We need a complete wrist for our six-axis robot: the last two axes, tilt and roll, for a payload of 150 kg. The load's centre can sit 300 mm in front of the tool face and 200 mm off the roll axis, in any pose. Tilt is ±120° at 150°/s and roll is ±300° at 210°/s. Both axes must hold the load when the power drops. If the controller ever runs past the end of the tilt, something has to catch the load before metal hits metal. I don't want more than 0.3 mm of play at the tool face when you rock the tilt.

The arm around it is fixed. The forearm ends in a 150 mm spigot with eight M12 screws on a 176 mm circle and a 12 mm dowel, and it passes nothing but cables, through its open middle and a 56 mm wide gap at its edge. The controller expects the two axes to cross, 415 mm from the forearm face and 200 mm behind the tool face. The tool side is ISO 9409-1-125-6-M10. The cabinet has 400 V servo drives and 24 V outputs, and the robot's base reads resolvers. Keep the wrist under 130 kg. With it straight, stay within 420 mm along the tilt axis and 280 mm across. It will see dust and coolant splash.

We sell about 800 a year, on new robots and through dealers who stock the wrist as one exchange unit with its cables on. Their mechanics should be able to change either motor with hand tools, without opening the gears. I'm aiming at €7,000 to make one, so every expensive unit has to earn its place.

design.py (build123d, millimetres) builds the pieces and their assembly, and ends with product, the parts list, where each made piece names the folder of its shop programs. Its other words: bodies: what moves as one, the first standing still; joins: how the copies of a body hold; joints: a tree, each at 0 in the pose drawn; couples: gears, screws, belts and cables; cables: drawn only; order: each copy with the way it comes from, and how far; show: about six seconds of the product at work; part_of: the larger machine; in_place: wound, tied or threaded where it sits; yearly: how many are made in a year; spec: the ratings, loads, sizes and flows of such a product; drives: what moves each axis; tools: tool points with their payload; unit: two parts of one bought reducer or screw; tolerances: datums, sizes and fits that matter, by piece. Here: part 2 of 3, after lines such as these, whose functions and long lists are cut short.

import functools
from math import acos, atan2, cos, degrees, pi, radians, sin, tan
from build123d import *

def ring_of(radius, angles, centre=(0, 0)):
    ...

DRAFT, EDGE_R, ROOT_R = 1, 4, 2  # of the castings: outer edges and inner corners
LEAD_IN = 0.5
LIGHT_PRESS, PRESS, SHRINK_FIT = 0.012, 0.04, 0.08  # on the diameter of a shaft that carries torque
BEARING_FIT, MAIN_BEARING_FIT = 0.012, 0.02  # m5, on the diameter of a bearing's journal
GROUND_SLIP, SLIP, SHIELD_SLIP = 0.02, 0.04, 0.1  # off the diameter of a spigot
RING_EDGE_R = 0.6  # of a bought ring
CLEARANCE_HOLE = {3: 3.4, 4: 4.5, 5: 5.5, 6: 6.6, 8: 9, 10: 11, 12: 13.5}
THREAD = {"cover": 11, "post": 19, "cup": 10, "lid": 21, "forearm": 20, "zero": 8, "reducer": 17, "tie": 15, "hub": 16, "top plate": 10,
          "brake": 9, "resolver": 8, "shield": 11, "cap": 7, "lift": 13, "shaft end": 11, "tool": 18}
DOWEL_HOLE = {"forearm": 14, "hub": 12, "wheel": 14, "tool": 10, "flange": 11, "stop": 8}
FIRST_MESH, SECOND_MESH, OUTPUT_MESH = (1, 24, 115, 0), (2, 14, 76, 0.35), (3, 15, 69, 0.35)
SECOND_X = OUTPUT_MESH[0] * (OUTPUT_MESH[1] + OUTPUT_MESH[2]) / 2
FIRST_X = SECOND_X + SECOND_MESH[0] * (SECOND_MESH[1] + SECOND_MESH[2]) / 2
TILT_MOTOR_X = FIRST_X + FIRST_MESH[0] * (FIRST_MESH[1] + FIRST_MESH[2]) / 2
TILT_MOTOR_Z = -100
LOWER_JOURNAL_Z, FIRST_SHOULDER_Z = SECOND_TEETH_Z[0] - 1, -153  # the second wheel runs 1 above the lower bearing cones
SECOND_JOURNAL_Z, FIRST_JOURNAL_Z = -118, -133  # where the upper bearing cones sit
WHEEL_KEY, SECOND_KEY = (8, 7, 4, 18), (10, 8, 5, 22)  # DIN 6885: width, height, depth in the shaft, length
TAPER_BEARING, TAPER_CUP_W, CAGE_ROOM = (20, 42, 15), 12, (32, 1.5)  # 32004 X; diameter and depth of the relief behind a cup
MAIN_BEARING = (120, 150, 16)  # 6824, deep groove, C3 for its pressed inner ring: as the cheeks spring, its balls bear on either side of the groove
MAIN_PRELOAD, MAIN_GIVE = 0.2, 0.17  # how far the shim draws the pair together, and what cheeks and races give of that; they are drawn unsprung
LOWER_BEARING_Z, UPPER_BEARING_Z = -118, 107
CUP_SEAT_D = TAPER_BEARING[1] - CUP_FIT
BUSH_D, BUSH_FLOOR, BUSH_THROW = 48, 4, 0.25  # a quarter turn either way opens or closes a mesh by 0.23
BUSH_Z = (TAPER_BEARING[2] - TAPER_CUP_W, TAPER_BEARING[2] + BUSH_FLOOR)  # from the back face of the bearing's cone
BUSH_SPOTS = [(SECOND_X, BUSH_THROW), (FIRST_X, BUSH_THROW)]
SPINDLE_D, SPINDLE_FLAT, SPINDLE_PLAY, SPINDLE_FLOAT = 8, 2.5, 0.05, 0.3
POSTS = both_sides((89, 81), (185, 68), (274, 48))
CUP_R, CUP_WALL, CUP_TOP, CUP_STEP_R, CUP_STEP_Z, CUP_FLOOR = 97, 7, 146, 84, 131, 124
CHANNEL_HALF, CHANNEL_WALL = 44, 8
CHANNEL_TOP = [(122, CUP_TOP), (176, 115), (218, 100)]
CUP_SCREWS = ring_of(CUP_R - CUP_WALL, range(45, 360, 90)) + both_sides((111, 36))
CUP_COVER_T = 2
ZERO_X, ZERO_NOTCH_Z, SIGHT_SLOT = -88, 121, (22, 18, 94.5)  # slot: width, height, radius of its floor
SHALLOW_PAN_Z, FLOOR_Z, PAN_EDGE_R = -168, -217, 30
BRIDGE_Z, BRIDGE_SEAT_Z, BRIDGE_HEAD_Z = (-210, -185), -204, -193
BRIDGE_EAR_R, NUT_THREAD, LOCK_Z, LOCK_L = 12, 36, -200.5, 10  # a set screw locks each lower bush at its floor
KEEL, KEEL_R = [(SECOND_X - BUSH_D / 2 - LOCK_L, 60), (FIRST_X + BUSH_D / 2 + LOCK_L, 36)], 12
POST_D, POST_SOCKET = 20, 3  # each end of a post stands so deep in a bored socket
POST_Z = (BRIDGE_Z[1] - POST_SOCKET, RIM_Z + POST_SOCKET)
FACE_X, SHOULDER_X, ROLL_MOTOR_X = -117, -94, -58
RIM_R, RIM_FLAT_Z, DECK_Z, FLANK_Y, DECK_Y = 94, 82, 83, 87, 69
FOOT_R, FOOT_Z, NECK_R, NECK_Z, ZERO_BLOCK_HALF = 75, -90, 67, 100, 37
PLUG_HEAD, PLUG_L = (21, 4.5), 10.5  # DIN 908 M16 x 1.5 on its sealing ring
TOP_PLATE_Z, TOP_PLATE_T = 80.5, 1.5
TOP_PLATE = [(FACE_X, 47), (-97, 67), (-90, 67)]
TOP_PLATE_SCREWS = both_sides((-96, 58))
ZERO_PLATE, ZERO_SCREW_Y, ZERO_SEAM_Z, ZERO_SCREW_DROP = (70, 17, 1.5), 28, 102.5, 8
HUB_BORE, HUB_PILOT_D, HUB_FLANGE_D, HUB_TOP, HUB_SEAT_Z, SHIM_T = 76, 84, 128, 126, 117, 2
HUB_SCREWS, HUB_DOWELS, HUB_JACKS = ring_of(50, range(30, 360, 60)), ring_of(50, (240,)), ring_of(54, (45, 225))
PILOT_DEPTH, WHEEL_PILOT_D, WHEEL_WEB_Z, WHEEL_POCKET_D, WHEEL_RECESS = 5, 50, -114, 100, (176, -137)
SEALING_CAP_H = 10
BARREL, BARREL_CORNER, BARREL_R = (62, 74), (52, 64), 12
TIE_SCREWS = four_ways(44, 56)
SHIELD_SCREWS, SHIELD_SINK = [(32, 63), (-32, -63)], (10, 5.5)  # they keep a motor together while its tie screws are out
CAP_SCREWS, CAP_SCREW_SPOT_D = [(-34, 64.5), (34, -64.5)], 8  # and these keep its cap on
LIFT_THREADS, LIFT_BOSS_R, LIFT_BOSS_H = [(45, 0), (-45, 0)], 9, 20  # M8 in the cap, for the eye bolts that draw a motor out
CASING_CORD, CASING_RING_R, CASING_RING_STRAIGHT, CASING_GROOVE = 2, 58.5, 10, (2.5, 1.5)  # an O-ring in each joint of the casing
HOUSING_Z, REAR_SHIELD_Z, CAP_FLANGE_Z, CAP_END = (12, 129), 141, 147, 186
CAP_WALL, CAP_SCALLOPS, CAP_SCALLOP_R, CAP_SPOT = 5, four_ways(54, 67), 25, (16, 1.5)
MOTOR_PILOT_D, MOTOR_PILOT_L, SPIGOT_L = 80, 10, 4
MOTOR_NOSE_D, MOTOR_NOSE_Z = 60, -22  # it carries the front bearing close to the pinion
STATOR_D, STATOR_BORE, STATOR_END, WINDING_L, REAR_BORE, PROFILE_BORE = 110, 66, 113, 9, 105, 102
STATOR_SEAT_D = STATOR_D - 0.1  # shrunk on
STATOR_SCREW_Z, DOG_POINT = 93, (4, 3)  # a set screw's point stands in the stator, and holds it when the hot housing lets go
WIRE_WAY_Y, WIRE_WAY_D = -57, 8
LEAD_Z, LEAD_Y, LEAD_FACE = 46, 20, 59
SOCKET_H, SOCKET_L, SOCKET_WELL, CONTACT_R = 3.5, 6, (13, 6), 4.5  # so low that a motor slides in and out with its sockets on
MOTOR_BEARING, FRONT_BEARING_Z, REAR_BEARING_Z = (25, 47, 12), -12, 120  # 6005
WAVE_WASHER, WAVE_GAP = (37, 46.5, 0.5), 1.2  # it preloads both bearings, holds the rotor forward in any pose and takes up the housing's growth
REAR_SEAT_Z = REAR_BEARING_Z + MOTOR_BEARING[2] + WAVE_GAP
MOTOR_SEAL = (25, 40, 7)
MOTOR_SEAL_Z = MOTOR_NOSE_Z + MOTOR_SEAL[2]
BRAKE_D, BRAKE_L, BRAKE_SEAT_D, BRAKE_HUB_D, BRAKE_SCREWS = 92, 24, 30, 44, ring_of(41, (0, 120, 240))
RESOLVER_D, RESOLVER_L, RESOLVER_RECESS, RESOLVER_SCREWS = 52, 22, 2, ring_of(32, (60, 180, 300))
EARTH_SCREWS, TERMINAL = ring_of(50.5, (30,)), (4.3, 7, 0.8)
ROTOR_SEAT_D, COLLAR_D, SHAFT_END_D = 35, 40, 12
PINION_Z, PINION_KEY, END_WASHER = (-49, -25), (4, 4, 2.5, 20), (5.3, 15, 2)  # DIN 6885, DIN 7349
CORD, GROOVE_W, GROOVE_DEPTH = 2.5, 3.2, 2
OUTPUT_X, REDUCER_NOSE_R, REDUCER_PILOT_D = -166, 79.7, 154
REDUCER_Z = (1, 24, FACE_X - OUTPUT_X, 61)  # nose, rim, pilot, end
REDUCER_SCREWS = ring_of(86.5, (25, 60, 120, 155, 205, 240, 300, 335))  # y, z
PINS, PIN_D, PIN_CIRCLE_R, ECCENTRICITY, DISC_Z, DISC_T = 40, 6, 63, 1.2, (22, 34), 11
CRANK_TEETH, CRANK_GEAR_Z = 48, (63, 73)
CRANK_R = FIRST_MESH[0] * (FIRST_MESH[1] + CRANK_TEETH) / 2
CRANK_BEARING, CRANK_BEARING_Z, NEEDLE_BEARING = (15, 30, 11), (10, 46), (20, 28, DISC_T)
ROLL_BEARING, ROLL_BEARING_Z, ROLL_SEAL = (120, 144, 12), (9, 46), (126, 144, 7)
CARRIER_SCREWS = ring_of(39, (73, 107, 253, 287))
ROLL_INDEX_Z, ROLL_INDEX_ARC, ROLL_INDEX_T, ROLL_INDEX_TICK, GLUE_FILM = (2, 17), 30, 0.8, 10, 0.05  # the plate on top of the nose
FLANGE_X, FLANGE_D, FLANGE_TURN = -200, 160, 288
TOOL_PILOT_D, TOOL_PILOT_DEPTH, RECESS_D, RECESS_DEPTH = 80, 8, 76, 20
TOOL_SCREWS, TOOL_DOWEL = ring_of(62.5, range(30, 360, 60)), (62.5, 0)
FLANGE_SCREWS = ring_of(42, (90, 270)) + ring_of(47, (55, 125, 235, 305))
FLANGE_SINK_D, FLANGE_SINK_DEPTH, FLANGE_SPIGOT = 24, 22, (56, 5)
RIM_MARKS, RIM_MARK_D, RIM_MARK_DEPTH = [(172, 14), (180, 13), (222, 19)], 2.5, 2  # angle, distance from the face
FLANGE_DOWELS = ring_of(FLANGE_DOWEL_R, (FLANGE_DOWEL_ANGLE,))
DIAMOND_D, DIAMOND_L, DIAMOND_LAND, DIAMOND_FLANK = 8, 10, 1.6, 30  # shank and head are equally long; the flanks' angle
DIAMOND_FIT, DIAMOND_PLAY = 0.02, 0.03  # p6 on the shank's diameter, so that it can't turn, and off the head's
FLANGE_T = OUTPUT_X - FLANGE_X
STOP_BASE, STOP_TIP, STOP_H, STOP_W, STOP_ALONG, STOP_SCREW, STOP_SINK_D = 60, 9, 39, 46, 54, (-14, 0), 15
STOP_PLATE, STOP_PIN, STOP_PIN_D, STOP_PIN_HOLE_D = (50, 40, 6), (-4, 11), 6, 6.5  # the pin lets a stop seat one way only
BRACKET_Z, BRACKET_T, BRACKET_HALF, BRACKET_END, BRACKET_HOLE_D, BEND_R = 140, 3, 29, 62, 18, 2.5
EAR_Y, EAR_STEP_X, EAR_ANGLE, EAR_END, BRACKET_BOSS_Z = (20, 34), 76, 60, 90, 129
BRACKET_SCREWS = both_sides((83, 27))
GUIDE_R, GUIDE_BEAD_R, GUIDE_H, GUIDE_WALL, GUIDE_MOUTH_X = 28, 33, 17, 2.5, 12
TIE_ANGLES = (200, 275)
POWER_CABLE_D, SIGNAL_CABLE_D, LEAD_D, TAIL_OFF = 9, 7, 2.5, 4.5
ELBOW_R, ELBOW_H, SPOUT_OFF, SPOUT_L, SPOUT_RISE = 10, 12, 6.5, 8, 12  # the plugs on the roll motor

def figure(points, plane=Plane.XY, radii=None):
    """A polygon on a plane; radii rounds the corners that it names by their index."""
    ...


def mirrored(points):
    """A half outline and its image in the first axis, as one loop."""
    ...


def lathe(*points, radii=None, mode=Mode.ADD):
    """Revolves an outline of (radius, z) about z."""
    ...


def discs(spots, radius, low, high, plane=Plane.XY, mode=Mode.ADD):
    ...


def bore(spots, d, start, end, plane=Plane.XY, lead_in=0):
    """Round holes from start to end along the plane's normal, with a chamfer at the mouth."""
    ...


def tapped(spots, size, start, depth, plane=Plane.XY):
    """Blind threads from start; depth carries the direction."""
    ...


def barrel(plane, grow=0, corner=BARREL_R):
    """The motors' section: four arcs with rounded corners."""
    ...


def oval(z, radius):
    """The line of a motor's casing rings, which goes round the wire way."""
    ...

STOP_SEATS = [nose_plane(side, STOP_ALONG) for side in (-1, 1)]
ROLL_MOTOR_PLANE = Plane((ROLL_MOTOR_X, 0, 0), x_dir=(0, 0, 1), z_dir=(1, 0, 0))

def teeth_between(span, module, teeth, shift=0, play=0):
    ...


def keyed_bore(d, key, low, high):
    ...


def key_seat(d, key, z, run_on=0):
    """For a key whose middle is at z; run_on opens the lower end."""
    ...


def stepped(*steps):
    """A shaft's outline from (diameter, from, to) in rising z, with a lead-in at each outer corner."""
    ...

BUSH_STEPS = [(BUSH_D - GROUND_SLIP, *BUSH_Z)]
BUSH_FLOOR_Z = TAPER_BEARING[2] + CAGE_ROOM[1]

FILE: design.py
def spindle_hole():
    with BuildSketch() as sketch:
        Circle(SPINDLE_D / 2 + SPINDLE_PLAY)
        with Locations((SPINDLE_FLAT + SPINDLE_PLAY, 0)):
            Rectangle(SPINDLE_D, 2 * SPINDLE_D, align=(Align.MIN, Align.CENTER), mode=Mode.SUBTRACT)
    return sketch.sketch


def make_eccentric_bush():
    """Holds a bearing cup off its own axis, toward the spindle's flat. The throw is too small for the mesh to turn it."""
    centre = [(BUSH_THROW, 0)]
    with BuildPart() as bush:
        lathe(*stepped(*BUSH_STEPS))
        bore(centre, CUP_SEAT_D, BUSH_Z[0], TAPER_BEARING[2], lead_in=LEAD_IN)
        bore(centre, CAGE_ROOM[0], TAPER_BEARING[2], BUSH_FLOOR_Z)
        extrude(spindle_hole().moved(Pos(*centre[0])), BUSH_Z[1], mode=Mode.SUBTRACT)
    return bush.part


def spindle_levels(journal_z):
    """Lower end, both shoulders and upper end."""
    return BRIDGE_Z[0] + 1, LOWER_JOURNAL_Z - BUSH_FLOOR_Z + SPINDLE_FLOAT, journal_z + BUSH_FLOOR_Z - SPINDLE_FLOAT, journal_z + BUSH_Z[1] - SPINDLE_FLOAT


def spindle(journal_z):
    """Captive between the floors of two bushes; a key turns it by the end that stands in the preload nut."""
    low, lower, upper, high = spindle_levels(journal_z)
    with BuildPart() as rod:
        lathe(*stepped((SPINDLE_D, low, high)))
        for start, end in ((low, lower), (upper, high)):
            with Locations((SPINDLE_FLAT, 0, start)):
                Box(SPINDLE_D, SPINDLE_D, end - start, align=(Align.MIN, Align.CENTER, Align.MIN), mode=Mode.SUBTRACT)
    return rod.part


def make_long_spindle():
    return spindle(SECOND_JOURNAL_Z)


def make_short_spindle():
    return spindle(FIRST_JOURNAL_Z)


def make_motor_pinion():
    with BuildPart() as pinion:
        teeth_between(PINION_Z, *FIRST_MESH[:2])
        keyed_bore(SHAFT_END_D, PINION_KEY, *PINION_Z)
    return pinion.part


def bridge_outline(z):
    with BuildSketch(Plane.XY.offset(z)) as sketch:
        add(figure(mirrored(POSTS[::2])))
        offset(amount=BRIDGE_EAR_R)
    return sketch.sketch


def keel_outline(z):
    return figure(mirrored(KEEL), Plane.XY.offset(z), dict.fromkeys(range(4), KEEL_R))


LOCKS = [Plane((x, BUSH_THROW, LOCK_Z), z_dir=(out, 0, 0)) for (x, _), out in zip(KEEL, (-1, 1))]


def make_bridge():
    """Carries the lower bushes of both intermediate shafts, and is located by its six posts."""
    low, high = BRIDGE_Z
    with BuildPart() as bridge:
        extrude(bridge_outline(BRIDGE_HEAD_Z), high - BRIDGE_HEAD_Z, dir=(0, 0, 1))
        extrude(keel_outline(low), BRIDGE_HEAD_Z - low, dir=(0, 0, 1))
        bore(BUSH_SPOTS, BUSH_D, high, BRIDGE_SEAT_Z, lead_in=LEAD_IN)
        bore(BUSH_SPOTS, NUT_THREAD, high, low)
        bore(POSTS, CLEARANCE_HOLE[10], high, BRIDGE_HEAD_Z)
        bore(POSTS, POST_D, high, POST_Z[0], lead_in=LEAD_IN)
        for lock in LOCKS:
            bore([(0, 0)], 6, 0, -LOCK_L - 1, lock)
    return bridge.part


POST_STEPS = [(POST_D - GROUND_SLIP, 0, POST_Z[1] - POST_Z[0])]


def make_post():
    with BuildPart() as post:
        lathe(*stepped(*POST_STEPS))
        bore([(0, 0)], CLEARANCE_HOLE[10], *POST_STEPS[0][1:])
    return post.part


NUT_TOP, NUT_BORE, NUT_PIN_HOLES = LOWER_JOURNAL_Z - BUSH_Z[1], 16, ring_of(12.5, (0, 180))
NUT_STEPS = [(NUT_THREAD, BRIDGE_Z[0], NUT_TOP)]


def make_preload_nut():
    """Turned by a pin spanner once the play is set, it pushes the lower bush up, and threadlocker keeps it."""
    with BuildPart() as nut:
        lathe(*stepped(*NUT_STEPS))
        bore([(0, 0)], NUT_BORE, BRIDGE_Z[0], NUT_TOP)
        bore(NUT_PIN_HOLES, 4, BRIDGE_Z[0], NUT_TOP)
    return nut.part


HUB_FACE_Z, HUB_FLANGE_Z = NECK_Z + SHIM_T, UPPER_BEARING_Z + MAIN_BEARING[2] - MAIN_PRELOAD + MAIN_GIVE
HUB_STEPS = [(HUB_PILOT_D - SLIP, NECK_Z - PILOT_DEPTH + 1, HUB_FACE_Z), (MAIN_BEARING[0] + MAIN_BEARING_FIT, HUB_FACE_Z, HUB_FLANGE_Z), (HUB_FLANGE_D, HUB_FLANGE_Z, HUB_TOP)]
HUB_SINK_D, HUB_MOUTH = 15, 2


def make_hub():
    """Two M6 threads jack it out of the fork, with its bearing on."""
    with BuildPart() as hub:
        lathe(*stepped(*HUB_STEPS))
        bore([(0, 0)], HUB_BORE, HUB_TOP, HUB_STEPS[0][1], lead_in=HUB_MOUTH)
        bore(HUB_SCREWS + HUB_DOWELS, HUB_SINK_D, HUB_TOP, HUB_SEAT_Z)
        bore(HUB_SCREWS, CLEARANCE_HOLE[8], HUB_SEAT_Z, HUB_FACE_Z)
        bore(HUB_DOWELS, 8, HUB_SEAT_Z, HUB_FACE_Z)
        bore(HUB_JACKS, CLEARANCE_HOLE[6], HUB_TOP, HUB_SEAT_Z)
        bore(HUB_JACKS, 6, HUB_SEAT_Z, HUB_FACE_Z)
    return hub.part


SHIM_D, SHIM_BLANK = (HUB_PILOT_D + 1, MAIN_BEARING[0] - 2), 2.5


def make_shim():
    """Ground to measure for each wrist: the hub is first drawn up without it until the bearings have no play,
    and the gap, gauged through the jacking threads, less the preload, is its thickness. It is drawn for unsprung cheeks."""
    with BuildPart() as shim:
        discs([(0, 0)], SHIM_D[1] / 2, 0, SHIM_T)
        bore([(0, 0)], SHIM_D[0], 0, SHIM_T)
        bore(HUB_SCREWS + HUB_DOWELS, CLEARANCE_HOLE[8], 0, SHIM_T)
    return shim.part


def motor_profile():
    """The extruded section of the motor housing, with four screw ports and a way for the wires."""
    with BuildSketch() as sketch:
        add(barrel(Plane.XY))
        Circle(PROFILE_BORE / 2, mode=Mode.SUBTRACT)
        with Locations(*TIE_SCREWS):
            Circle(CLEARANCE_HOLE[8] / 2, mode=Mode.SUBTRACT)
        with Locations((0, WIRE_WAY_Y + 5)):
            SlotCenterToCenter(10, WIRE_WAY_D, rotation=90, mode=Mode.SUBTRACT)
    return sketch.sketch


LEAD_SPOTS, LEAD_SPOT_D = [(LEAD_Y, LEAD_Z), (-LEAD_Y, LEAD_Z)], 24


def make_motor_housing():
    front, rear = HOUSING_Z
    with BuildPart() as housing:
        extrude(motor_profile().moved(Pos(0, 0, front)), rear - front, dir=(0, 0, 1))
        bore([(0, 0)], STATOR_SEAT_D, front, STATOR_END, lead_in=LEAD_IN)
        bore([(0, 0)], REAR_BORE, rear, STATOR_END, lead_in=LEAD_IN)
        bore(LEAD_SPOTS, LEAD_SPOT_D, BARREL[0] + 1, LEAD_FACE, Plane.YZ)
        bore(LEAD_SPOTS, 16, LEAD_FACE, 40, Plane.YZ)
        bore([(0, STATOR_SCREW_Z)], 6, -BARREL[0] - 1, -40, Plane.YZ)
        tapped(SHIELD_SCREWS, 5, front, THREAD["shield"])
        tapped(SHIELD_SCREWS, 5, rear, -THREAD["shield"])
    return housing.part


SHAFT_HOLE_D, GROOVE_Z = 36, -6.6
CASING_JOINTS = [(HOUSING_Z[0], -1), (HOUSING_Z[1], 1), (REAR_SHIELD_Z, -1)]  # level, and the way into the shield


def casing_groove(level, way):
    width, depth = CASING_GROOVE
    extrude(oval(level, CASING_RING_R + width / 2) - oval(level, CASING_RING_R - width / 2), depth, dir=(0, 0, way), mode=Mode.SUBTRACT)


def make_front_shield():
    face = HOUSING_Z[0] + SPIGOT_L
    with BuildPart() as shield:
        extrude(barrel(Plane.XY), HOUSING_Z[0])
        lathe(*stepped((MOTOR_NOSE_D, MOTOR_NOSE_Z, -MOTOR_PILOT_L), (MOTOR_PILOT_D - SLIP, -MOTOR_PILOT_L, 1)))
        lathe(*stepped((STATOR_SEAT_D - SHIELD_SLIP, 1, face)))
        inner = MOTOR_PILOT_D / 2 - GROOVE_DEPTH
        lathe((inner, GROOVE_Z), (45, GROOVE_Z), (45, GROOVE_Z + GROOVE_W), (inner, GROOVE_Z + GROOVE_W), mode=Mode.SUBTRACT)
        bore([(0, 0)], MOTOR_SEAL[1], MOTOR_NOSE_Z, MOTOR_SEAL_Z, lead_in=LEAD_IN)
        bore([(0, 0)], MOTOR_BEARING[1], face, FRONT_BEARING_Z, lead_in=LEAD_IN)
        bore([(0, 0)], SHAFT_HOLE_D, MOTOR_NOSE_Z, face)
        bore(TIE_SCREWS, CLEARANCE_HOLE[8], 0, face)
        bore(SHIELD_SCREWS, CLEARANCE_HOLE[5], 0, face)
        bore(SHIELD_SCREWS, SHIELD_SINK[0], 0, SHIELD_SINK[1])
        tapped(BRAKE_SCREWS + EARTH_SCREWS, 4, face, -THREAD["brake"])
        casing_groove(*CASING_JOINTS[0])
    return shield.part


REAR_HUB_D, REAR_LIP_D = 60, 40


def make_rear_shield():
    with BuildPart() as shield:
        extrude(barrel(Plane.XY.offset(HOUSING_Z[1])), REAR_SHIELD_Z - HOUSING_Z[1])
        lathe(*stepped((REAR_HUB_D, REAR_BEARING_Z, HOUSING_Z[1] - SPIGOT_L), (REAR_BORE - SHIELD_SLIP, HOUSING_Z[1] - SPIGOT_L, HOUSING_Z[1] + 1)))
        bore([(0, 0)], MOTOR_BEARING[1], REAR_BEARING_Z, REAR_SEAT_Z, lead_in=LEAD_IN)
        bore([(0, 0)], REAR_LIP_D, REAR_BEARING_Z, REAR_SHIELD_Z)
        bore([(0, 0)], RESOLVER_D, REAR_SHIELD_Z, REAR_SHIELD_Z - RESOLVER_RECESS, lead_in=LEAD_IN)
        bore(TIE_SCREWS, CLEARANCE_HOLE[8], HOUSING_Z[1], REAR_SHIELD_Z)
        bore(SHIELD_SCREWS, CLEARANCE_HOLE[5], HOUSING_Z[1], REAR_SHIELD_Z)
        bore(SHIELD_SCREWS, SHIELD_SINK[0], REAR_SHIELD_Z, REAR_SHIELD_Z - SHIELD_SINK[1])
        bore([(0, WIRE_WAY_Y)], WIRE_WAY_D, HOUSING_Z[1], REAR_SHIELD_Z)
        tapped(RESOLVER_SCREWS, 4, REAR_SHIELD_Z, -THREAD["resolver"])
        tapped(CAP_SCREWS, 4, REAR_SHIELD_Z, -THREAD["cap"])
        for joint in CASING_JOINTS[1:]:
            casing_groove(*joint)
    return shield.part


def cap_outline(z, inset):
    """The dome of the motor cap follows the barrel, with a scallop at each tie screw."""
    with BuildSketch(Plane.XY.offset(z)) as sketch:
        add(barrel(Plane.XY, -1 - inset, 2 * inset + 4))
        with Locations(*CAP_SCALLOPS):
            Circle(CAP_SCALLOP_R + inset, mode=Mode.SUBTRACT)
        fillet(sketch.vertices(), 4)
    return sketch.sketch


@functools.cache
def motor_cap_skin(stock=0):
    with BuildPart() as cap:
        loft([barrel(Plane.XY.offset(REAR_SHIELD_Z - stock), 0.1), barrel(Plane.XY.offset(CAP_FLANGE_Z + CAP_SPOT[1]), -0.2)], ruled=True)
        loft([cap_outline(CAP_FLANGE_Z, 0), cap_outline(CAP_END - 3, 1.2), cap_outline(CAP_END, 3)], ruled=True)
    return cap.part


def cap_room_outline(z, inset):
    """Inside the casing ring and the scallops."""
    with BuildSketch(Plane.XY.offset(z)) as sketch:
        add(oval(0, CASING_RING_R - CASING_GROOVE[0] - inset))
        with Locations(*CAP_SCALLOPS):
            Circle(CAP_SCALLOP_R + CAP_WALL + inset, mode=Mode.SUBTRACT)
        fillet([v for v in sketch.vertices() if abs(v.Y) > CASING_RING_STRAIGHT], 8)
    return sketch.sketch


def motor_cap_room():
    ceiling = CAP_END - CAP_WALL
    with BuildPart() as room:
        loft([cap_room_outline(REAR_SHIELD_Z, 0), cap_room_outline(ceiling - 2, 1.2), cap_room_outline(ceiling, 3)], ruled=True)
        with BuildSketch(Plane.XY.offset(CAP_END - LIFT_BOSS_H)):
            with Locations(*[(x + LIFT_BOSS_R * x / abs(x), y) for x, y in LIFT_THREADS]):
                SlotCenterToCenter(2 * LIFT_BOSS_R, 2 * LIFT_BOSS_R)
        extrude(amount=LIFT_BOSS_H, mode=Mode.SUBTRACT)
    return room.part


def make_motor_cap():
    with BuildPart() as cap:
        add(motor_cap_skin())
        add(motor_cap_room(), mode=Mode.SUBTRACT)
        bore(TIE_SCREWS, CLEARANCE_HOLE[8], REAR_SHIELD_Z, CAP_FLANGE_Z)
        bore(TIE_SCREWS, CAP_SPOT[0], CAP_FLANGE_Z + 5, CAP_FLANGE_Z)
        bore(CAP_SCREWS, CLEARANCE_HOLE[4], REAR_SHIELD_Z, CAP_FLANGE_Z)
        bore(CAP_SCREWS, CAP_SCREW_SPOT_D, CAP_FLANGE_Z + 5, CAP_FLANGE_Z)
        tapped(LIFT_THREADS, 8, CAP_END, -THREAD["lift"])
    return cap.part


BRAKE_Z, FRONT_SHOULDER_Z = HOUSING_Z[0] + SPIGOT_L, FRONT_BEARING_Z + MOTOR_BEARING[2]
SHAFT_END_Z = REAR_SHIELD_Z + RESOLVER_L - RESOLVER_RECESS
ROTOR_SHAFT = [(SHAFT_END_D + LIGHT_PRESS, PINION_Z[0] + 0.5, PINION_Z[1]), (MOTOR_BEARING[0] + BEARING_FIT, PINION_Z[1], FRONT_SHOULDER_Z),
               (BRAKE_SEAT_D + PRESS, FRONT_SHOULDER_Z, BRAKE_Z + BRAKE_L),
               (ROTOR_SEAT_D + PRESS, BRAKE_Z + BRAKE_L, STATOR_END), (COLLAR_D, STATOR_END, STATOR_END + 4), (BRAKE_SEAT_D, STATOR_END + 4, REAR_BEARING_Z),
               (MOTOR_BEARING[0] + BEARING_FIT, REAR_BEARING_Z, REAR_SHIELD_Z), (SHAFT_END_D - GROUND_SLIP, REAR_SHIELD_Z, SHAFT_END_Z - 0.5)]
PINION_KEY_Z, BRAKE_KEY_Z = sum(PINION_Z) / 2, BRAKE_Z + BRAKE_L / 2


def make_rotor_shaft():
    with BuildPart() as shaft:
        lathe(*stepped(*ROTOR_SHAFT))
        key_seat(SHAFT_END_D, PINION_KEY, PINION_KEY_Z)
        key_seat(BRAKE_SEAT_D, WHEEL_KEY, BRAKE_KEY_Z)
        tapped([(0, 0)], 4, ROTOR_SHAFT[0][1], THREAD["shaft end"])
        tapped([(0, 0)], 4, ROTOR_SHAFT[-1][2], -THREAD["shaft end"])
    return shaft.part


ZERO_LINE = (1, 0.5, 16)  # width, depth, distance from the face


def make_tool_flange():
    """z runs from the tool face to the reducer, on which it bears steel on steel."""
    with BuildPart() as flange:
        r = FLANGE_D / 2
        lathe((0, 0), (r - 1, 0), (r, 1), (r, FLANGE_T - LEAD_IN), (r - LEAD_IN, FLANGE_T), (0, FLANGE_T))
        lathe(*stepped((FLANGE_SPIGOT[0] - GROUND_SLIP, FLANGE_T - 2, FLANGE_T + FLANGE_SPIGOT[1])))
        bore([(0, 0)], TOOL_PILOT_D, 0, TOOL_PILOT_DEPTH, lead_in=LEAD_IN)
        bore([(0, 0)], RECESS_D, TOOL_PILOT_DEPTH, RECESS_DEPTH, lead_in=LEAD_IN)
        bore(FLANGE_SCREWS, FLANGE_SINK_D, 0, FLANGE_SINK_DEPTH)
        bore(FLANGE_SCREWS, CLEARANCE_HOLE[12], 0, FLANGE_T)
        bore(FLANGE_DOWELS, 8, FLANGE_T, FLANGE_T - DOWEL_HOLE["flange"], lead_in=LEAD_IN)
        tapped(TOOL_SCREWS, 10, 0, THREAD["tool"])
        bore([TOOL_DOWEL], 10, 0, DOWEL_HOLE["tool"], lead_in=LEAD_IN)
        for angle, z in RIM_MARKS:
            bore([(0, z)], RIM_MARK_D, r + 1, r - RIM_MARK_DEPTH, Plane.YZ.rotated((0, 0, angle)))
        with BuildSketch(Plane.YZ.offset(ZERO_LINE[1] - r)):
            with Locations((0, FLANGE_T)):
                SlotOverall(2 * (FLANGE_T - ZERO_LINE[2]), ZERO_LINE[0], rotation=90)
        extrude(amount=-2, mode=Mode.SUBTRACT)
    return flange.part


def stop_outline():
    return figure([(-STOP_BASE / 2, 0), (STOP_BASE / 2, 0), (STOP_BASE / 2, 2), (STOP_TIP / 2, STOP_H), (-STOP_TIP / 2, STOP_H), (-STOP_BASE / 2, 2)], Plane.XZ, {3: 2, 4: 2})


def stop_plate_outline():
    with BuildSketch() as sketch:
        RectangleRounded(*STOP_PLATE[:2], 3)
    return sketch.sketch


def make_stop_plate():
    """The steel foot of a stop block, which its screw clamps."""
    with BuildPart() as plate:
        extrude(stop_plate_outline(), STOP_PLATE[2])
        bore([STOP_SCREW], CLEARANCE_HOLE[8], 0, STOP_PLATE[2])
        bore([STOP_PIN], STOP_PIN_HOLE_D, 0, STOP_PLATE[2])
    return plate.part


@functools.cache
def stop_wedge():
    with BuildPart() as wedge:
        with BuildSketch():
            Rectangle(STOP_BASE, STOP_W)
        extrude(amount=STOP_H, taper=DRAFT)
        extrude(stop_outline(), STOP_W, both=True, mode=Mode.INTERSECT)
    return wedge.part


def make_stop_block():
    """A buffer of hard rubber, bonded on its plate. On its seat: x along the face of the nose, z toward the rim of the tool flange,
    which meets it squarely at 124 degrees of tilt and has 5 degrees to come to rest in."""
    r, seat = STOP_SINK_D / 2, STOP_PLATE[2]
    with BuildPart() as block:
        add(stop_wedge())
        extrude(stop_plate_outline(), seat, mode=Mode.SUBTRACT)
        with Locations((*STOP_SCREW, seat)):
            Cone(r, r + STOP_H * tan(radians(DRAFT)), STOP_H, align=(Align.CENTER, Align.CENTER, Align.MIN), mode=Mode.SUBTRACT)
    return block.part


TICK_W, TICK_DEPTH = 0.15, 0.3
SCALE_TICKS, INDEX_TICKS = [(x, 6 if x % 10 == 0 else 4) for x in range(-16, 17, 2)], [(0, 8)]


def zero_plate(screw_y, ticks):
    """The seam is the edge y = 0; the ticks are (place, length)."""
    length, height, t = ZERO_PLATE
    with BuildPart() as plate:
        extrude(figure([(-length / 2, 0), (length / 2, 0), (length / 2, height), (-length / 2, height)], radii={2: 1.5, 3: 1.5}), t)
        bore([(ZERO_SCREW_Y, screw_y), (-ZERO_SCREW_Y, screw_y)], CLEARANCE_HOLE[4], 0, t)
        for x, tick in ticks:
            with Locations((x, 0, t)):
                Box(TICK_W, tick, TICK_DEPTH, align=(Align.CENTER, Align.MIN, Align.MAX), mode=Mode.SUBTRACT)
    return plate.part


ZERO_GAP = 0.5
SCALE_SCREW, INDEX_SCREW = ZERO_SCREW_DROP - ZERO_GAP, ZERO_SCREW_DROP + 2 - ZERO_GAP


def make_zero_scale():
    return zero_plate(SCALE_SCREW, SCALE_TICKS)


def make_zero_index():
    return zero_plate(INDEX_SCREW, INDEX_TICKS)


ROLL_INDEX_R, ROLL_INDEX_START = REDUCER_NOSE_R + GLUE_FILM, 90 - ROLL_INDEX_ARC / 2

def make_roll_index():
    """Rolled to the reducer's nose, about whose axis it is drawn; the flange's zero line is set to its tick."""
    (front, rear), outside = ROLL_INDEX_Z, ROLL_INDEX_R + ROLL_INDEX_T
    with BuildPart() as plate:
        section = figure([(ROLL_INDEX_R, front), (outside, front), (outside, rear), (ROLL_INDEX_R, rear)], Plane.XZ.rotated((0, 0, ROLL_INDEX_START)))
        revolve(section, Axis.Z, ROLL_INDEX_ARC)
        with Locations((0, outside - TICK_DEPTH, front)):
            Box(TICK_W, 2 * TICK_DEPTH, ROLL_INDEX_TICK, align=(Align.CENTER, Align.MIN, Align.MIN), mode=Mode.SUBTRACT)
    return plate.part


def make_top_plate():
    with BuildPart() as plate:
        extrude(figure(mirrored(TOP_PLATE), radii={1: 5, 2: 2, 3: 2, 4: 5}), TOP_PLATE_T, dir=(0, 0, 1))
        bore(TOP_PLATE_SCREWS, CLEARANCE_HOLE[6], 0, TOP_PLATE_T)
    return plate.part


def bracket_plan(end):
    """The plate with its round nose and both ears, which reach to x = end."""
    half, (inner, outer) = BRACKET_HALF, EAR_Y
    points = [(0, half), (BRACKET_END - 14, half), (BRACKET_END - 4, outer), (end, outer), (end, inner), (BRACKET_END, inner)]
    with BuildSketch() as sketch:
        add(figure(mirrored(points), radii=dict.fromkeys((3, 4, 5, 6, 7, 8), 2)))
        Circle(half)
        Circle(BRACKET_HOLE_D / 2, mode=Mode.SUBTRACT)
    return sketch.sketch


EAR_DROP = BRACKET_Z - BRACKET_BOSS_Z
EAR_KNEE_X = EAR_STEP_X - EAR_DROP / tan(radians(EAR_ANGLE))


def make_cable_bracket():
    t, r, end = BRACKET_T, BEND_R, EAR_END + 5
    back = t * tan(radians(EAR_ANGLE / 2))
    side = [(-40, 0), (EAR_KNEE_X - back, 0), (EAR_STEP_X - back, -EAR_DROP), (end, -EAR_DROP), (end, t - EAR_DROP), (EAR_STEP_X, t - EAR_DROP), (EAR_KNEE_X, t), (-40, t)]
    with BuildPart() as bracket:
        extrude(figure(side, Plane.XZ, {1: r, 2: r + t, 5: r, 6: r + t}), 50, both=True)
        extrude(bracket_plan(EAR_END), 20, both=True, mode=Mode.INTERSECT)
        bore(BRACKET_SCREWS, CLEARANCE_HOLE[5], -EAR_DROP, 0)
    return bracket.part


def make_cup_cover():
    """Shuts the cable cup from above; the cables leave under its straight end."""
    end = CHANNEL_TOP[0][0]
    with BuildPart() as cover:
        with BuildSketch():
            Circle(CUP_R - 0.5)
            with Locations((end / 2, 0)):
                RectangleRounded(end, 2 * CHANNEL_HALF, 4)
        extrude(amount=CUP_COVER_T)
        bore(CUP_SCREWS, CLEARANCE_HOLE[5], 0, CUP_COVER_T)
    return cover.part


GUIDE_BEAD_Z = -12.5
GUIDE_OUTSIDE = [(GUIDE_R - 0.3, 0), (GUIDE_R, -7), (GUIDE_BEAD_R, -9), (GUIDE_BEAD_R + 0.2, GUIDE_BEAD_Z)]
GUIDE_INSIDE = [(GUIDE_BEAD_R - 1.8, -GUIDE_H), (GUIDE_BEAD_R - 2, -11), (GUIDE_R - GUIDE_WALL, -9), (GUIDE_R - GUIDE_WALL - 0.3, -GUIDE_WALL), (BRACKET_HOLE_D / 2, -GUIDE_WALL)]


def guide_mouth():
    x, far = GUIDE_MOUTH_X, GUIDE_BEAD_R + 10
    with BuildPart() as mouth:
        extrude(figure([(x, -GUIDE_H - 1), (far, -GUIDE_H - 1), (far, 1), (x + 0.5, 1)], Plane.XZ), far, both=True)
    return mouth.part


def make_cable_guide():
    """A bell under the bracket, open toward the channel, in which the last turn of each cable lies."""
    with BuildPart() as guide:
        lathe((BRACKET_HOLE_D / 2, 0), *GUIDE_OUTSIDE, (GUIDE_BEAD_R, -GUIDE_H), *GUIDE_INSIDE, radii={1: 1, 2: 1.5, 3: 4, 5: 1.5, 7: 1.5, 8: 2, 9: 1})
        add(guide_mouth(), mode=Mode.SUBTRACT)
    return guide.part


# Bought parts

SCREW_HEADS = {3: (5.5, 2.5), 4: (7, 3), 5: (8.5, 4), 6: (10, 5), 8: (13, 6), 10: (16, 8), 12: (18, 10)}  # ISO 4762: head, key


def rounded(*corners):
    return dict.fromkeys(corners, RING_EDGE_R)


def hex_socket(key, top, depth):
    with BuildSketch(Plane.XY.offset(top)) as socket:
        RegularPolygon(key / 2, 6, major_radius=False)
    extrude(socket.sketch, -depth, mode=Mode.SUBTRACT)


@functools.cache
def make_cap_screw(size, length):
    (head, key), r = SCREW_HEADS[size], size / 2
    with BuildPart() as screw:
        lathe((0, -length), (r - 0.5, -length), (r, 0.5 - length), (r, 0), (head / 2, 0), (head / 2, 0.9 * size), (head / 2 - 0.1 * size, size), (0, size))
        hex_socket(key, size, 0.55 * size)
    return screw.part


def make_button_screw():
    with BuildPart() as screw:
        lathe((0, -8), (1.5, -8), (2, -7.5), (2, 0), (3.8, 0), (3.8, 0.4), (3.1, 1.4), (1.6, 2.2), (0, 2.2))
        hex_socket(2.5, 2.2, 1.4)
    return screw.part


def make_set_screw(point=None):
    """M6 x 10, with a flat point or a dog point of (diameter, length)."""
    tip = [(point[0] / 2, -10), (point[0] / 2, point[1] - 10), (3, point[1] - 10)] if point else [(2.4, -10), (3, -9.4)]
    with BuildPart() as screw:
        lathe((0, -10), *tip, (3, 0), (0, 0))
        hex_socket(3, 0, 3.9)
    return screw.part


def make_dowel(d, length):
    with BuildPart() as dowel:
        lathe((0, 0), (d / 2 - 0.8, 0), (d / 2, 0.8), (d / 2, length - 0.8), (d / 2 - 0.8, length), (0, length))
    return dowel.part


def make_diamond_pin():
    """The shank stands below z = 0. The head bears on two lands, toward +y and -y, and is relieved along x."""
    r, head, land = (DIAMOND_D + DIAMOND_FIT) / 2, (DIAMOND_D - DIAMOND_PLAY) / 2, DIAMOND_LAND / 2
    tip = (head**2 - land**2) ** 0.5 + land / tan(radians(DIAMOND_FLANK))
    waist = tip * tan(radians(DIAMOND_FLANK))
    with BuildPart() as pin:
        lathe((0, 0), (head, 0), (head, DIAMOND_L - 2), (head - 0.8, DIAMOND_L), (0, DIAMOND_L))
        extrude(figure([(waist, 0), (0, tip), (-waist, 0), (0, -tip)]), DIAMOND_L, mode=Mode.INTERSECT)
        lathe((0, -DIAMOND_L), (r - 0.8, -DIAMOND_L), (r, 0.8 - DIAMOND_L), (r, 0), (0, 0))
    return pin.part


def make_ring(bore_d, outside, width):
    with BuildPart() as ring:
        lathe((bore_d / 2, 0), (outside / 2, 0), (outside / 2, width), (bore_d / 2, width), radii=rounded(0, 1, 2, 3) if width > 3 else None)
    return ring.part


def make_key(key, square_end=False):
    with BuildPart() as feather:
        with BuildSketch():
            SlotOverall(key[3], key[0])
            if square_end:
                Rectangle(key[3] / 2, key[0], align=(Align.MAX, Align.CENTER))
        extrude(amount=key[1])
    return feather.part


def make_plug():
    """Socket plug M16 x 1.5 with its sealing ring."""
    d, h = PLUG_HEAD
    with BuildPart() as plug:
        lathe((0, -PLUG_L), (7.3, -PLUG_L), (8, 0.7 - PLUG_L), (8, 0), (d / 2, 0), (d / 2, h - 0.5), (d / 2 - 0.5, h), (0, h))
        hex_socket(8, h, 7)
    return plug.part


def make_o_ring(bore_d):
    with BuildPart() as ring:
        Torus((bore_d + CORD) / 2, CORD / 2)
    return ring.part


def make_casing_ring():
    """An O-ring 120 x 2, as it lies in its oval groove."""
    with BuildPart() as ring:
        with BuildSketch(Plane.XZ) as cord:
            with Locations((CASING_RING_R, 0)):
                Circle(CASING_CORD / 2)
        sweep(cord.sketch, oval(0, CASING_RING_R).wire())
    return ring.part


def make_lip_seal(bore_d, outside, width):
    r, rim = bore_d / 2, outside / 2
    with BuildPart() as seal:
        lathe((r + 1, 0), (rim, 0), (rim, width), (rim - 1.8, width), (rim - 1.8, 1.8), (r + 2.6, 1.8), (r + 2.6, width - 1),
              (r + 1, width - 1), (r - 0.1, width - 2.5), (r + 1, width - 4), radii=rounded(1, 2))
    return seal.part


def make_inner_ring(bore_d, outside, width):
    """A ball bearing's inner ring with its balls; the reducer's angular-contact races are drawn like deep grooves."""
    pitch_r, depth = (bore_d + outside) / 4, (outside - bore_d) / 2
    with BuildPart() as ring:
        lathe((bore_d / 2, 0), (bore_d / 2 + 0.32 * depth, 0), (bore_d / 2 + 0.32 * depth, width), (bore_d / 2, width), radii=rounded(0, 3))
        with Locations((0, 0, width / 2)):
            with PolarLocations(pitch_r, int(6 * pitch_r / depth)):
                Sphere(0.28 * depth, rotation=(0, 0, 90))
    return ring.part


def make_outer_ring(bore_d, outside, width):
    """A ball bearing's outer ring with its raceway and both shields."""
    pitch_r, depth, rim = (bore_d + outside) / 4, (outside - bore_d) / 2, outside / 2
    inner, land = bore_d / 2 + 0.32 * depth + 0.05, rim - 0.3 * depth
    half = [(rim, 0), (land, 0), (land, 0.5), (inner, 0.5), (inner, 1.3), (land, 1.3)]
    with BuildPart() as ring:
        lathe(*half, *[(r, width - z) for r, z in reversed(half)], radii=rounded(0, 11))
        with Locations((0, 0, width / 2)):
            Torus(pitch_r, 0.28 * depth + 0.03, mode=Mode.SUBTRACT)
    return ring.part


def make_bearing_cone():
    """32004 X: inner ring and rollers, back face on z = 0."""
    r, width = TAPER_BEARING[0] / 2, TAPER_BEARING[2]
    with BuildPart() as cone:
        lathe((r, 0), (15, 0), (15, 1.5), (19.2, 2), (19.2, 3), (16.3, width - 1), (13.5, width - 1), (13.5, width), (r, width), radii=rounded(0))
    return cone.part


def make_bearing_cup():
    rim, width = TAPER_BEARING[1] / 2, TAPER_BEARING[2]
    with BuildPart() as cup:
        lathe((19.24, width - TAPER_CUP_W), (rim, width - TAPER_CUP_W), (rim, width), (16.08, width), radii=rounded(1, 2))
    return cup.part


def make_wave_washer():
    """Three waves, drawn 0.2 higher than their gap."""
    inside, outside, t = WAVE_WASHER
    rise = (WAVE_GAP + 0.2 - t) / 2
    rims = [Edge.make_spline([(*at, rise * (1 + cos(3 * 2 * pi * k / 36))) for k, at in enumerate(ring_of(d / 2, range(0, 360, 10)))], periodic=True) for d in (inside, outside)]
    with BuildPart() as washer:
        add(Solid.extrude(Face.make_surface_from_curves(*rims), (0, 0, t)))
    return washer.part


def make_sealing_cap():
    """A steel cup whose rubber skin, 1 thick, is squeezed in the bore; both are drawn as rubber."""
    rim = WHEEL_POCKET_D / 2 + 0.17
    with BuildPart() as cap:
        lathe((0, 0), (rim, 0), (rim, SEALING_CAP_H), (rim - 2, SEALING_CAP_H), (rim - 2, 2), (0, 2), radii=rounded(1, 2))
    return cap.part


def make_stator(stack):
    """Laminations with the end windings. The hole for the set screw's point is drilled through the housing's thread."""
    front, inner, outer = STATOR_END - stack, STATOR_BORE / 2, STATOR_D / 2
    with BuildPart() as stator:
        lathe((inner, front), (outer, front), (outer, STATOR_END), (inner, STATOR_END), radii=rounded(1, 2))
        low, high = front - WINDING_L, STATOR_END + WINDING_L
        lathe((inner + 3, low), (outer - 6, low), (outer - 6, high), (inner + 3, high), radii=dict.fromkeys(range(4), 4))
        bore([(0, STATOR_SCREW_Z)], DOG_POINT[0], -outer - 1, DOG_POINT[1] + 0.5 - outer, Plane.YZ)
    return stator.part


def make_rotor(stack):
    """A steel sleeve with eight magnets."""
    with BuildPart() as rotor:
        with BuildSketch(Plane.XY.offset(STATOR_END - stack)):
            Circle(STATOR_BORE / 2 - 0.7)
            with PolarLocations(STATOR_BORE / 2, 8):
                Rectangle(8, 3, mode=Mode.SUBTRACT)
        extrude(amount=stack)
        bore([(0, 0)], ROTOR_SEAT_D, STATOR_END, STATOR_END - stack, lead_in=LEAD_IN)
    return rotor.part


def make_brake_body():
    """Magnet, sprung armature and pressure plate, round the disc."""
    rim = BRAKE_D / 2
    with BuildPart() as body:
        lathe((24, 0), (rim, 0), (rim, BRAKE_L), (24, BRAKE_L), (24, 20), (37, 20), (37, 15), (24, 15))
        bore(BRAKE_SCREWS, CLEARANCE_HOLE[4], 0, BRAKE_L)
    return body.part


def make_brake_disc():
    """The hub is pressed on the shaft first, and the disc slides on its splines; both are drawn as one."""
    hub = BRAKE_HUB_D / 2
    with BuildPart() as disc:
        lathe((0, 2), (hub, 2), (hub, 15.15), (36, 15.15), (36, 19.85), (hub, 19.85), (hub, BRAKE_L), (0, BRAKE_L))
        keyed_bore(BRAKE_SEAT_D, WHEEL_KEY, 2, BRAKE_L)
    return disc.part


def make_resolver_stator():
    r = RESOLVER_D / 2
    with BuildPart() as stator:
        lathe((15, -RESOLVER_RECESS), (r - 0.02, -RESOLVER_RECESS), (r - 0.02, 0), (37, 0), (37, 3), (r, 3), (r, RESOLVER_L - RESOLVER_RECESS), (15, RESOLVER_L - RESOLVER_RECESS), radii=rounded(1))
        bore(RESOLVER_SCREWS, CLEARANCE_HOLE[4], 0, 3)
    return stator.part


def contacts(poles):
    return ring_of(CONTACT_R, [360 * (k + 0.5) / poles for k in range(poles)])


def make_motor_socket(poles):
    """Keyed flush socket with an M16 x 1.5 thread, a hexagon, and an M3 thread in the middle for its plug's screw."""
    well_d, floor = SOCKET_WELL[0], SOCKET_H - SOCKET_WELL[1]
    with BuildPart() as socket:
        with BuildSketch():
            RegularPolygon(9.5, 6, major_radius=False)
        extrude(amount=SOCKET_H)
        discs([(0, 0)], 8, -SOCKET_L, 0)
        lathe((2.6, floor), (well_d / 2, floor), (well_d / 2, SOCKET_H), (2.6, SOCKET_H), mode=Mode.SUBTRACT)
        with Locations((well_d / 2, 0, floor)):
            Box(2, 1.5, SOCKET_WELL[1], align=(Align.CENTER, Align.CENTER, Align.MIN))
        discs(contacts(poles), 0.6, floor, SOCKET_H - 1)
        bore([(0, 0)], 3, SOCKET_H, floor - 2)
    return socket.part


SPOUT = Plane((0, -SPOUT_OFF, SOCKET_H + ELBOW_H / 2), x_dir=(0, 1, 0), z_dir=(cos(radians(SPOUT_RISE)), 0, sin(radians(SPOUT_RISE))))
ELBOW_SEAT = SOCKET_H + ELBOW_H - 3


def make_motor_plug(cable_d, poles):
    """Elbow plug, moulded on its cable and held by one screw; it is drawn in its socket's frame."""
    tip, top = SOCKET_H - SOCKET_WELL[1] + 0.5, SOCKET_H + ELBOW_H
    with BuildPart() as plug:
        lathe((0, SOCKET_H), (2.7, SOCKET_H), (2.7, tip), (SOCKET_WELL[0] / 2 - 0.1, tip), (SOCKET_WELL[0] / 2 - 0.1, SOCKET_H), (ELBOW_R, SOCKET_H), (ELBOW_R, top), (0, top), radii={6: 2})
        discs([(0, 0)], 5.3, -2, SPOUT_L, SPOUT)
        with Locations((SOCKET_WELL[0] / 2, 0, tip)):
            Box(2.2, 1.7, SOCKET_H - tip, align=(Align.CENTER, Align.CENTER, Align.MIN), mode=Mode.SUBTRACT)
        bore([(0, 0)], cable_d, SPOUT_L + 5, 0, SPOUT)
        bore(contacts(poles), 1.2, tip, SOCKET_H - 0.5)
        bore([(0, 0)], CLEARANCE_HOLE[3], SOCKET_H, top)
        bore([(0, 0)], 6, top, ELBOW_SEAT)
    return plug.part


CONNECTOR_GRIP = 28


def make_connector(cable_d, poles):
    """Keyed round connector with a square flange; the cable enters at z = 0."""
    with BuildPart() as connector:
        lathe((cable_d / 2, 0), (6, 0), (8, 10), (10.5, 12), (10.5, 18), (12.5, 20), (12.5, 38), (11, 38), (11, 46), (9, 46), (9, 40), (0, 40),
              (0, CONNECTOR_GRIP), (cable_d / 2, CONNECTOR_GRIP), radii={3: 2, 5: 3})
        with BuildSketch(Plane.XY.offset(38)):
            RectangleRounded(29, 29, 3)
            Circle(9, mode=Mode.SUBTRACT)
            with GridLocations(22, 22, 2, 2):
                Circle(1.6, mode=Mode.SUBTRACT)
        extrude(amount=2.5)
        with Locations((9, 0, 40)):
            Box(3, 2, 6, align=(Align.CENTER, Align.CENTER, Align.MIN))
        discs(ring_of(5, range(0, 360, 360 // poles)), 0.8, 40, 45)
    return connector.part


def make_guide_tie():
    """Cable tie through the bracket's hole, round the guide and both cables. Its head lies at the bracket's edge, clear of the cup's cover."""
    hole, top = BRACKET_HOLE_D / 2 - 0.25, BRACKET_T
    loop = [(hole, top), (BRACKET_HALF + 0.1, top), (BRACKET_HALF + 0.1, -5), (GUIDE_BEAD_R + 0.3, -9), (GUIDE_BEAD_R + 0.3, -GUIDE_H),
            (GUIDE_BEAD_R - 4.5, -GUIDE_H - 2.5), (GUIDE_BEAD_R - 8.5, -GUIDE_H - 2.5), (hole, -GUIDE_WALL - 0.5)]
    with BuildPart() as tie:
        with BuildSketch(Plane.XZ):
            add(figure(loop))
            offset(amount=1.1)
            add(figure(loop), mode=Mode.SUBTRACT)
        extrude(amount=1.8, both=True)
        with Locations((BRACKET_HALF + 0.6, 0, top - 4)):
            Box(4, 6, 7, align=(Align.MIN, Align.CENTER, Align.CENTER))
    return tie.part


def make_coil_tie():
    """Cable tie round the two tails of the harness."""
    with BuildPart() as tie:
        with BuildSketch():
            SlotCenterToCenter(2 * TAIL_OFF, POWER_CABLE_D + 2.2)
            SlotCenterToCenter(2 * TAIL_OFF, POWER_CABLE_D, mode=Mode.SUBTRACT)
        extrude(amount=1.8, both=True)
        with Locations((0, -POWER_CABLE_D / 2 - 2.5)):
            Box(6, 4, 5)
    return tie.part


PIN_ZONE = (DISC_Z[0] - 1, DISC_Z[1] + DISC_T + 1)
PIN_SPOTS = ring_of(PIN_CIRCLE_R, [360 * k / PINS for k in range(PINS)])
REDUCER_GROOVE_Z = REDUCER_Z[2] + 4


def make_reducer_case():
    """Its x is the wrist's y, and its y the wrist's z."""
    nose, rim, pilot, end = REDUCER_Z
    r, inner = REDUCER_PILOT_D / 2 - SLIP / 2, REDUCER_PILOT_D / 2 - GROOVE_DEPTH
    with BuildPart() as case:
        lathe((0, nose), (REDUCER_NOSE_R - 0.7, nose), (REDUCER_NOSE_R, nose + 0.7), (REDUCER_NOSE_R, rim), (RIM_R - 1.5, rim), (RIM_R, rim + 1.5), (RIM_R, pilot), (r, pilot),
              (r, REDUCER_GROOVE_Z), (inner, REDUCER_GROOVE_Z), (inner, REDUCER_GROOVE_Z + GROOVE_W), (r, REDUCER_GROOVE_Z + GROOVE_W), (r, end - 1), (r - 1, end), (0, end))
        Box(200, 2 * RIM_FLAT_Z, 200, mode=Mode.INTERSECT)
        bore([(0, 0)], ROLL_BEARING[1], nose, PIN_ZONE[0])
        bore([(0, 0)], ROLL_BEARING[1], end, PIN_ZONE[1])
        bore([(0, 0)], 2 * PIN_CIRCLE_R, *PIN_ZONE)
        bore(PIN_SPOTS, PIN_D, *PIN_ZONE)
        bore(REDUCER_SCREWS, CLEARANCE_HOLE[8], rim, pilot)
    return case.part


def carrier_posts(z, grow=0):
    with BuildSketch(Plane.XY.offset(z)) as sketch:
        for side in (1, -1):
            add(figure([(x, side * y) for x, y in [(-10, 23), (10, 23), (28, 44), (0, 54), (-28, 44)]], radii={0: 4, 1: 4, 2: 5, 3: 40, 4: 5}))
        if grow:
            offset(amount=grow)
    return sketch.sketch


CRANK_SPOTS = [(CRANK_R, 0), (-CRANK_R, 0)]


def make_reducer_carrier():
    """The output: x runs through the cranks."""
    land, seat, end = ROLL_SEAL[0] / 2, ROLL_BEARING[0] / 2, PIN_ZONE[0] + 0.5
    with BuildPart() as carrier:
        lathe((0, 0), (land, 0), (land, ROLL_BEARING_Z[0]), (seat, ROLL_BEARING_Z[0]), (seat, end), (0, end))
        extrude(carrier_posts(end), PIN_ZONE[1] - 0.5 - end, dir=(0, 0, 1))
        bore([(0, 0)], FLANGE_SPIGOT[0], 0, FLANGE_SPIGOT[1] + 1, lead_in=LEAD_IN)
        bore(FLANGE_DOWELS, 8, 0, DOWEL_HOLE["flange"], lead_in=LEAD_IN)
        bore(CRANK_SPOTS, CRANK_BEARING[1], end, CRANK_BEARING_Z[0])
        bore(CRANK_SPOTS, CRANK_BEARING[0] + 4, end, CRANK_BEARING_Z[0] - 1)
        bore(FLANGE_SCREWS, 12, 0, 19.5)
        bore(CARRIER_SCREWS, 8, PIN_ZONE[1], PIN_ZONE[1] - 16)
    return carrier.part


def make_reducer_end_plate():
    seat, low, lip = ROLL_BEARING[0] / 2, PIN_ZONE[1] - 0.5, ROLL_BEARING_Z[1] + ROLL_BEARING[2]
    with BuildPart() as plate:
        lathe((15, low), (seat, low), (seat, lip), (seat + 3, lip), (seat + 3, REDUCER_Z[3]), (15, REDUCER_Z[3]))
        bore(CRANK_SPOTS, CRANK_BEARING[1], low, CRANK_BEARING_Z[1] + CRANK_BEARING[2])
        bore(CRANK_SPOTS, CRANK_BEARING[0] + 4, low, REDUCER_Z[3])
        bore(CARRIER_SCREWS, CLEARANCE_HOLE[8], low, REDUCER_Z[3])
        bore(CARRIER_SCREWS, 14, REDUCER_Z[3] - 8.5, REDUCER_Z[3])
    return plate.part


def make_reducer_disc(way):
    """39 lobes; the disc stands off the axis toward way * x."""
    def spot(t):
        normal = Vector(PIN_CIRCLE_R * cos(t) - way * ECCENTRICITY * PINS * cos(PINS * t), PIN_CIRCLE_R * sin(t) - way * ECCENTRICITY * PINS * sin(PINS * t)).normalized()
        pin = Vector(PIN_CIRCLE_R * cos(t) - way * ECCENTRICITY * cos(PINS * t), PIN_CIRCLE_R * sin(t) - way * ECCENTRICITY * sin(PINS * t))
        return pin - normal * (PIN_D / 2 + 0.04)

    lobe = Spline(*[spot(2 * pi / (PINS - 1) * k / 20) for k in range(21)])
    outline = Face(Wire([edge.rotate(Axis.Z, 360 * k / (PINS - 1)) for k in range(PINS - 1) for edge in lobe.edges()]))
    with BuildPart() as disc:
        extrude(outline, DISC_T, dir=(0, 0, 1))
        extrude(carrier_posts(0, ECCENTRICITY + 0.4), DISC_T, dir=(0, 0, 1), mode=Mode.SUBTRACT)
        bore(CRANK_SPOTS, NEEDLE_BEARING[1], 0, DISC_T)
        bore([(0, 0)], 28, 0, DISC_T)
    return disc.part


def make_reducer_crank():
    """Two eccentrics half a turn apart, and the spur gear that the motor pinion turns."""
    with BuildPart() as crank:
        discs([(0, 0)], CRANK_BEARING[0] / 2 - 0.02, CRANK_BEARING_Z[0], CRANK_GEAR_Z[1])
        for way, z in zip((1, -1), DISC_Z):
            discs([(way * ECCENTRICITY, 0)], NEEDLE_BEARING[0] / 2 - 0.02, z - 1 + (way < 0), z + DISC_T + (way < 0))
        teeth_between(CRANK_GEAR_Z, FIRST_MESH[0], CRANK_TEETH)
    return crank.part


# Places

WRIST = Pos(0, 0, -FLOOR_Z)
OVER = Rot(180, 0, 0)
HALF_TOOTH, FIRST_TURN = 180 / FIRST_MESH[1], 180 / SECOND_MESH[1]
TILT_MOTOR, ROLL_MOTOR = WRIST * Pos(TILT_MOTOR_X, 0, TILT_MOTOR_Z), WRIST * ROLL_MOTOR_PLANE.location
MOTORS = [TILT_MOTOR, ROLL_MOTOR]
ROTORS = [TILT_MOTOR * Rot(0, 0, HALF_TOOTH - FIRST_TURN * FIRST_MESH[2] / FIRST_MESH[1]), ROLL_MOTOR * Rot(0, 0, FLANGE_TURN - 90 + HALF_TOOTH)]
REDUCER = WRIST * Plane.YZ.offset(OUTPUT_X).location
CARRIER = REDUCER * Rot(0, 0, FLANGE_TURN)
FLANGE = CARRIER * Pos(0, 0, FLANGE_X - OUTPUT_X)
DISCS = [CARRIER * Pos(way * ECCENTRICITY, 0, z) for way, z in zip((1, -1), DISC_Z)]
SECOND, FIRST = WRIST * Pos(SECOND_X, 0), WRIST * Pos(FIRST_X, 0) * Rot(0, 0, FIRST_TURN)
TAPERS = [SECOND * Pos(0, 0, SECOND_JOURNAL_Z), FIRST * Pos(0, 0, FIRST_JOURNAL_Z), SECOND * Pos(0, 0, LOWER_JOURNAL_Z) * OVER, FIRST * Pos(0, 0, LOWER_JOURNAL_Z) * OVER]
ZERO_PLACES = [WRIST * Plane((ZERO_X, 0, ZERO_SEAM_Z + way * ZERO_GAP), x_dir=(0, -way, 0), z_dir=(-1, 0, 0)).location for way in (-1, 1)]
THROWN = Rot(0, 0, -90)  # the eccentrics stand in the middle of their travel
BUSHES = [WRIST * Pos(*at, z) * THROWN for at, z in zip(BUSH_SPOTS, (SECOND_JOURNAL_Z, FIRST_JOURNAL_Z))] + [WRIST * Pos(*at, LOWER_JOURNAL_Z) * THROWN * OVER for at in BUSH_SPOTS]
STOPS = [WRIST * seat.location for seat in STOP_SEATS]
BRACKET = WRIST * Pos(0, 0, BRACKET_Z)

# In the neck and hub both cables wind nearly three times round the tilt axis; full tilt either way changes the turns' radius by 4
TURN_R, TURN_PITCH, LAST_RISE = 28.5, 17, 19.5
POWER_TIED, SIGNAL_TIED = (26.5, BRACKET_Z - 15), (21.6, BRACKET_Z - 6)  # radius and height in the guide
SPOUT_ANGLES = [degrees(atan2(-y, ROLL_MOTOR_X + z) + atan2(SPOUT_L, TURN_R - SPOUT_OFF)) % 360 for y, z in LEAD_SPOTS]
LEADS = [Plane.YZ.offset(LEAD_FACE).location * Pos(*spot) * Rot(0, 0, angle + 180) for spot, angle in zip(LEAD_SPOTS, SPOUT_ANGLES)]

# The harness lies in loops on the root: (centre, half length, half width, height at the near end, height at the far end)
COIL_ANGLE = -48
POWER_LOOPS = [((220, -40), 79, 42, 141, 111), ((232, -18), 72, 42, 132, 126)]
SIGNAL_LOOPS = [((214, -46), 80, 50, 138, 103), ((230, -31), 82, 50, 126, 112), ((230, -24), 70, 36, 124, 120)]
TAIL_WAY = Vector(0.3, 0.95, -0.12)
COIL_TIES = [WRIST * Plane(at, x_dir=(0.95, -0.3, 0), z_dir=TAIL_WAY).location for at in ((160, -6, 152), (166, 16, 149))]
CONNECTORS = [WRIST * Plane(at, z_dir=toward).location for at, toward in (((166, 32, 150), (0.34, 0.9, 0.3)), ((183, 41, 139), (0.36, 0.9, -0.2)))]


def spot(place, *point):
    return list((place * Pos(*point)).position)


def way(place, *direction):
    return list((place * Pos(*direction)).position - place.position)


def hub_turns(lead, radius, height):
    """From a plug of the roll motor to the second tie of the guide.

    The lower turns count as the tilt housing's and the upper as the fork's, but all of them wind and unwind alike."""
    free_end, last_arc = TIE_ANGLES[1] + 720, TIE_ANGLES[0] + 360 - TIE_ANGLES[1]
    free = [(a, TURN_R, height - LAST_RISE - TURN_PITCH * (free_end - a) / 360, TURN_PITCH) for a in range(free_end, round(SPOUT_ANGLES[lead]) + 60, -60)]
    last = [(free_end + last_arc * k / 5, TURN_R + (radius - TURN_R) * min(k / 4, 1), height - LAST_RISE * (1 - k / 5), LAST_RISE) for k in range(1, 6)]
    spout = ROLL_MOTOR * LEADS[lead] * SPOUT.location
    through = [["tilt housing", spot(spout, 0, 0, z), way(spout, 0, 0, 1)] for z in (0, SPOUT_L)]
    for angle, r, z, pitch in [*free[::-1], *last, (TIE_ANGLES[1] + 1080, radius, height, 0)]:
        place = WRIST * Rot(0, 0, angle)
        through.append(["tilt housing" if z < NECK_Z else "fork", spot(place, r, 0, z), way(place, 0, 1, pitch / (2 * pi * r))])
    return through
